**Kick-off: disposable culture tube, 12 x 75 mm size**

Our hospital, blood bank and teaching laboratory customers use small culture tubes by the case. They fill one, mix, sometimes spin it, read the result by eye and throw it away. We want our own tube in the 12 x 75 mm size of ASTM E890, sold as 6 mL.

**Volume and cost:** 50 million a year. Factory cost, packed, of 4 US cents or less each.

**Capacity:** at least 6 mL to the brim. With the usual 5 mL inside, at least 12 mm must stay free above the liquid for mixing.

**Size and mass:** 75 mm long, within 0.5 mm. No more than 5 g empty, since staff carry cases of 1,000.

**Must fit existing ware:**
- rack and centrifuge adapter holes of 12.7 to 13 mm, dropping in under its own weight
- adapter cushions shaped as a round cup of about 6 mm radius
- push-in plugs for bores of 10.15 to 10.75 mm
- slip-over caps for tubes up to 13 mm outside
- pipettes with an 8.8 mm collar, which must enter the mouth

**Loads:** spinning with 5 mL of sample at up to 1.2 g/mL, to 4,000 rpm or 1,500 g, whichever comes first, in cushioned adapters. A gloved pinch of 10 N.

**Environment:** storage at -40 °C; steam at 121 °C for 30 minutes, open, then cooling in air. Contact with water, ethanol and bleach. The tube must not shift the chemistry of the sample.

**Use:** faint clumping must be visible through the side. Nothing may cut a glove, and no corner may trap a pellet or the last drop.

Plugs, caps and racks are sold separately. Materials, processes and suppliers are open.

**Design reasoning**

**What the existing ware leaves open**

The length is fixed at 75 mm. The holes limit the outside to less than 12.7 mm, and the plugs limit the bore to between 10.15 and 10.75 mm. The 6 mL brim volume narrows that further: at 75 mm long with a round bottom, the bore must be about 10.3 mm or more. What remains is a bore between 10.3 and 10.75 mm, a wall thickness, the two ends and the material.

The load cases are spinning, which pushes the liquid outwards against the wall and presses the tube into its cushion, and the pinch of fingers, which bends the wall out of round.

**Clear, steam-proof and inert**

Moulded plastic is the cheap rival. Polystyrene is clear but softens at about 100 °C, so steam at 121 °C rules it out. Polypropylene survives the steam, but it is hazy, which hides faint clumping, and it turns brittle well above -40 °C.

Glass is clear and takes the whole temperature range, ethanol and bleach. Soda-lime glass is the cheapest, but it gives up more alkali to a watery sample. I choose borosilicate glass. Its low expansion also helps: in grade 3.3, a surface chilled suddenly by 100 K sees at most 64,000 MPa x 3.3e-6 x 100 / 0.8 = 26 MPa.

The tubing to buy is Type I borosilicate 7.0, which is worked at a lower temperature; the program enters 3.3 as the nearest grade. The 7.0 glass expands about twice as much, so hot tubes must cool in air and never be quenched.

**Tubing or a mould**

A pressed glass tube needs draft on the plunger. One degree a side over the 69 mm of straight bore takes 1.2 mm off the radius at the foot, and the brim volume falls to about 4.8 mL. That fails.

Drawn tubing has no draft. It arrives with the finished diameter and wall, so only the two ends need work. Fifty million a year over 6,000 hours is 2.3 tubes a second, which calls for automatic lines that turn the tubing in flames. The 4 cent aim settles the rest: one piece, with no thread, printed scale or marking patch, because each would add a step.

**Bore first, then wall**

I take a bore of 10.5 mm, near the middle of the open range. The wall is 0.65 mm, which makes the outside 11.8 mm.

- A 0.9 mm wall on the same bore would weigh about 5.4 g, over the limit, and would make the tube 12.3 mm across in a 12.7 mm hole.
- A 0.4 mm wall would save glass, but bending stress under a pinch rises with the inverse square of thickness. I estimate 10 MPa at 0.65 mm for a 10 N pinch between hard jaws, the worst case, so 0.4 mm would see about 26 MPa.

I allow 30 MPa for sound annealed glass, but a scratched, wet tube may bear only 20 MPa. The 0.65 mm wall stays under both.

**A bottom for the cushion and the pellet**

A flat bottom would let the tube stand alone. In a round cup, though, it would rest on its edge, and inside it would have a corner that holds back the last drop. It is also weak. At 1,500 g the liquid presses on a flat bottom with 1,200 kg/m³ x 14,715 m/s² x 0.058 m = 1.02 MPa. A flat plate 1.0 mm thick, held at its edge, would see 0.75 x 1.02 x (5.25/1.0)² = 21 MPa.

In a dome the liquid stands 59.5 mm deep and gives 1.05 MPa, but the pole sees only about 1.05 x 5.25 / (2 x 1.0) = 2.8 MPa, before the cushion helps. So the bottom is a half sphere, 5.9 mm in radius outside and 5.25 mm inside, and each face runs tangent into the wall. The outer radius suits the 6 mm cup. The dome also leads the tube into a rack hole.

Glass gathers on the axis as the end closes, so I draw the pole 1.0 mm thick. The inner sphere is centred 0.35 mm above the outer one, and the thickness runs smoothly down to 0.65 mm with no step.

**A mouth that takes a plug and a cap**

A flared lip would be good for pouring. A lip standing 1.5 mm proud would measure 14.8 mm across, too large for the 13 mm caps and for the holes.

A plain cut edge is sharp and full of small cracks. Melting it in a flame rounds it and closes the cracks, and the glass draws up into a bead a little thicker than the wall. The bead is 0.75 mm in section and stands 0.05 mm proud on each side. It blends into the wall with a 1.5 mm radius. The mouth is then 11.9 mm outside and 10.4 mm inside, so caps, plugs and holes still fit.

**From tubing to box**

Nothing is joined, and the tubing is the only material bought for the tube itself.

1. Cut a blank two tubes long, with allowance for the bottoms.
2. Fire-polish both mouths.
3. Part the blank in the middle with a flame, close each end and blow it round.
4. Anneal, to remove the stress left by the flames. I accept about 5 MPa of what remains.
5. Inspect with gauges and polarised light, then pack.

**Spinning, worked through**

I rate the tube at 4,500 rpm or 2,000 g, whichever comes first, to leave a margin over the brief. The foot of the straight wall lies 54 mm under the surface of 5 mL. With the full 2,000 g taken over that whole depth, the pressure is 1,200 x 19,620 x 0.054 = 1.27 MPa. The hoop stress is 1.27 x 5.575 / 0.65 = 11 MPa. The true figure is lower, about 7 to 9 MPa depending on the rotor, because the pull weakens towards the mouth. With the annealing remainder added, the total is about 16 MPa at the nominal wall.

**Check against the brief**

- **Length:** met, 75 mm as drawn; the line must hold 0.5 mm.
- **ASTM E890:** to be tested on production tubes.
- **Brim volume:** met, 6.25 mL (5.95 in the straight bore plus 0.30 in the dome). It falls short if the bore comes out more than about 0.2 mm small.
- **Free height over 5 mL:** met, 14.5 mm.
- **Empty mass:** met, about 4 g.
- **Holes of 12.7 to 13 mm:** met, with 0.8 to 1.1 mm of play across the bead.
- **Adapter cup:** met, 5.9 mm dome in a cup of about 6 mm.
- **Plugs:** met, 10.4 mm at the bead and 10.5 mm below it. The tubing tolerance may take no more than 0.25 mm off the bead bore.
- **Caps:** they go on, 11.9 mm against 13 mm; how well they grip is to be tested.
- **Pipette collar:** met, 1.6 mm of total clearance at the bead.
- **Spinning:** the wall holds by calculation, 16 MPa against the 20 MPa of a scratched, wet tube, which a wall of about 0.47 mm would reach; the whole tube, with its dome on the cushion, is to be tested.
- **10 N pinch:** estimated at 10 MPa at most, and about half that with fingers; with the annealing remainder, 15 MPa at most against 20 MPa; to be tested.
- **Temperature:** the glass takes -50 to 121 °C with cooling in air. Freezing a filled tube is to be tested, since ice expands.
- **Ethanol, bleach and water:** met by the glass.
- **Effect on the sample:** to be tested.
- **Visibility:** met, clear uncoated glass.
- **Glove safety and trapped liquid:** met, a 0.375 mm radius at the rim and no inside corner.
- **50 million a year:** suits automatic flame lines; line capacity is still to be confirmed.
- **4 cents:** not costed. Drawn tubing, a single piece and no printing serve it.

The thin wall has a price. With the annealing remainder counted, I estimate that fingers reach the 30 MPa limit at about 48 N and hard jaws at about 26 N. For a scratched, wet tube it is about 29 N and 15 N. So a hard squeeze of 70 N can break the tube. So can a drop on a hard floor. The tube cannot stand by itself, and it must not be spun on a hard flat seat, which would put the whole load on one point of the dome. I accept these limits for a light, single-use tube.

design.py (build123d, millimetres) builds the pieces and their assembly, and ends with product, the parts list, where each made piece names the folder of its shop programs. Its other words: bodies: what moves as one, the first standing still; order: each copy with the way it comes from, and how far; stands: false if it is held, hung or bolted down; tube: a soft hose that may be pinched shut; yearly: how many are made in a year; spec: the ratings, loads, sizes and flows of such a product.

FILE: design.py
"""Disposable borosilicate culture tube, nominally 12 x 75 mm and 6 mL; working fill 5 mL."""
from build123d import *


TUBE_D = 11.8  # nominal 12 of the ASTM E890 size 12 x 75, for rack and adapter holes of 12.7 to 13
LENGTH = 75
WALL = 0.65  # that of the drawn tubing
BOTTOM_WALL = 1.0  # at the pole, where the glass gathers as the end closes
BEAD_D = 0.75  # section of the fire-polished rim
BEAD_PROUD = 0.05  # beyond the outside wall
BEAD_BLEND_R = 1.5  # where the bead flows into the wall

OUTER_R = TUBE_D / 2
BORE_R = OUTER_R - WALL  # takes a nominal 12 mm plug
BEAD_R = BEAD_D / 2
RIM_D = TUBE_D + 2 * BEAD_PROUD
BEAD_RING_R = RIM_D / 2 - BEAD_R
BEAD_Z = LENGTH - BEAD_R

TUBING_GRADE = "Type I borosilicate 7.0, expansion 6.2 to 7.5e-6/K"
GLASS = "borosilicate glass 3.3"
SERVICE_C = [-50, 121]  # freezer to autoclave

# Spinning, in a cushioned adapter: the limit that is reached first holds
TOP_RPM = 4500  # in rotors of up to 88 mm radius at the tube's tip
TOP_RCF = 2000  # 5 mL at 1.2 g/mL give 7 MPa of hoop stress at 88 mm radius, 9 MPa at 180

# Handling
GRIP = [OUTER_R, 0, LENGTH - 15]  # fingers pinch the wall above the rack
LIFT = 80
RACK_DEPTH = 50  # a usual rack, sold separately
EMPTY_N = 0.04
FILLED_N = 0.09  # with the working fill of 5 mL
POUR_TORQUE = [[0, 0], [30, 1.1], [70, 2.1], [90, 0.9], [120, 0.8]]  # pouring 5 mL: degrees from upright, N mm about the grip


def tube_section():
    """Half section through the axis: x is the radius, y the height."""
    with BuildSketch() as half:
        # Round bottom and straight wall
        with BuildLine():
            outside = CenterArc((0, OUTER_R), OUTER_R, -90, 90)
            inside = CenterArc((0, BOTTOM_WALL + BORE_R), BORE_R, -90, 90)
            Polyline(outside @ 1, (OUTER_R, BEAD_Z), (BORE_R, BEAD_Z), inside @ 1)
            Line(inside @ 0, outside @ 0)
        make_face()
        # Rim bead, blended into both sides of the wall
        with Locations((BEAD_RING_R, BEAD_Z)):
            Circle(BEAD_R)
        roots = half.vertices().filter_by_position(Axis.Y, BEAD_Z - BEAD_R, BEAD_Z, inclusive=(False, False))
        fillet(roots, BEAD_BLEND_R)
    return half.face()


def make_tube():
    with BuildPart() as tube:
        with BuildSketch(Plane.XZ):
            add(tube_section())
        revolve(axis=Axis.Z)
    return tube.part


if __name__ == "__main__":
    assembly = Compound(children=[
        Location((0, 0, 0)) * make_tube(),  # Tube-1
    ])

held = {"grip": "Tube-1", "at": GRIP, "by": ["weight"], "source": "worked"}

product = {
    "name": "Borosilicate glass culture tube 12 x 75 mm, 6 mL",
    "yearly": 50_000_000,  # an estimate
    "pieces": {"Tube": {"folder": "tube", "material": GLASS, "finish": "clear"}},
    "bodies": {"tube": ["Tube-1"]},
    "order": [{"put": ["Tube-1"]}],
    "stands": False,  # round bottom: a hand or a rack holds it
    "spec": {
        "size": [RIM_D, RIM_D, LENGTH],
        "grams": 4,  # empty
        "mates": [["Tube-1", "12x75"]],
        "wetted": ["Tube-1"],
        "meets": ["water", "ethanol", "bleach", "autoclave"],
        "range_c": SERVICE_C,
        "celsius": SERVICE_C,
        "rpm": TOP_RPM,
        "rcf": TOP_RCF,
        "acts": [
            {"act": "lift", **held, "curve": [[0, EMPTY_N], [LIFT, EMPTY_N]]},
            {"act": "tube into hole", "mate": "12x75 hole", **held, "curve": [[0, -EMPTY_N], [RACK_DEPTH, -EMPTY_N]]},
            {"act": "tube from hole", "mate": "12x75 hole", **held, "curve": [[0, FILLED_N], [RACK_DEPTH, FILLED_N]]},
            {"act": "pour", **held, "curve": POUR_TORQUE},
        ],
    },
}
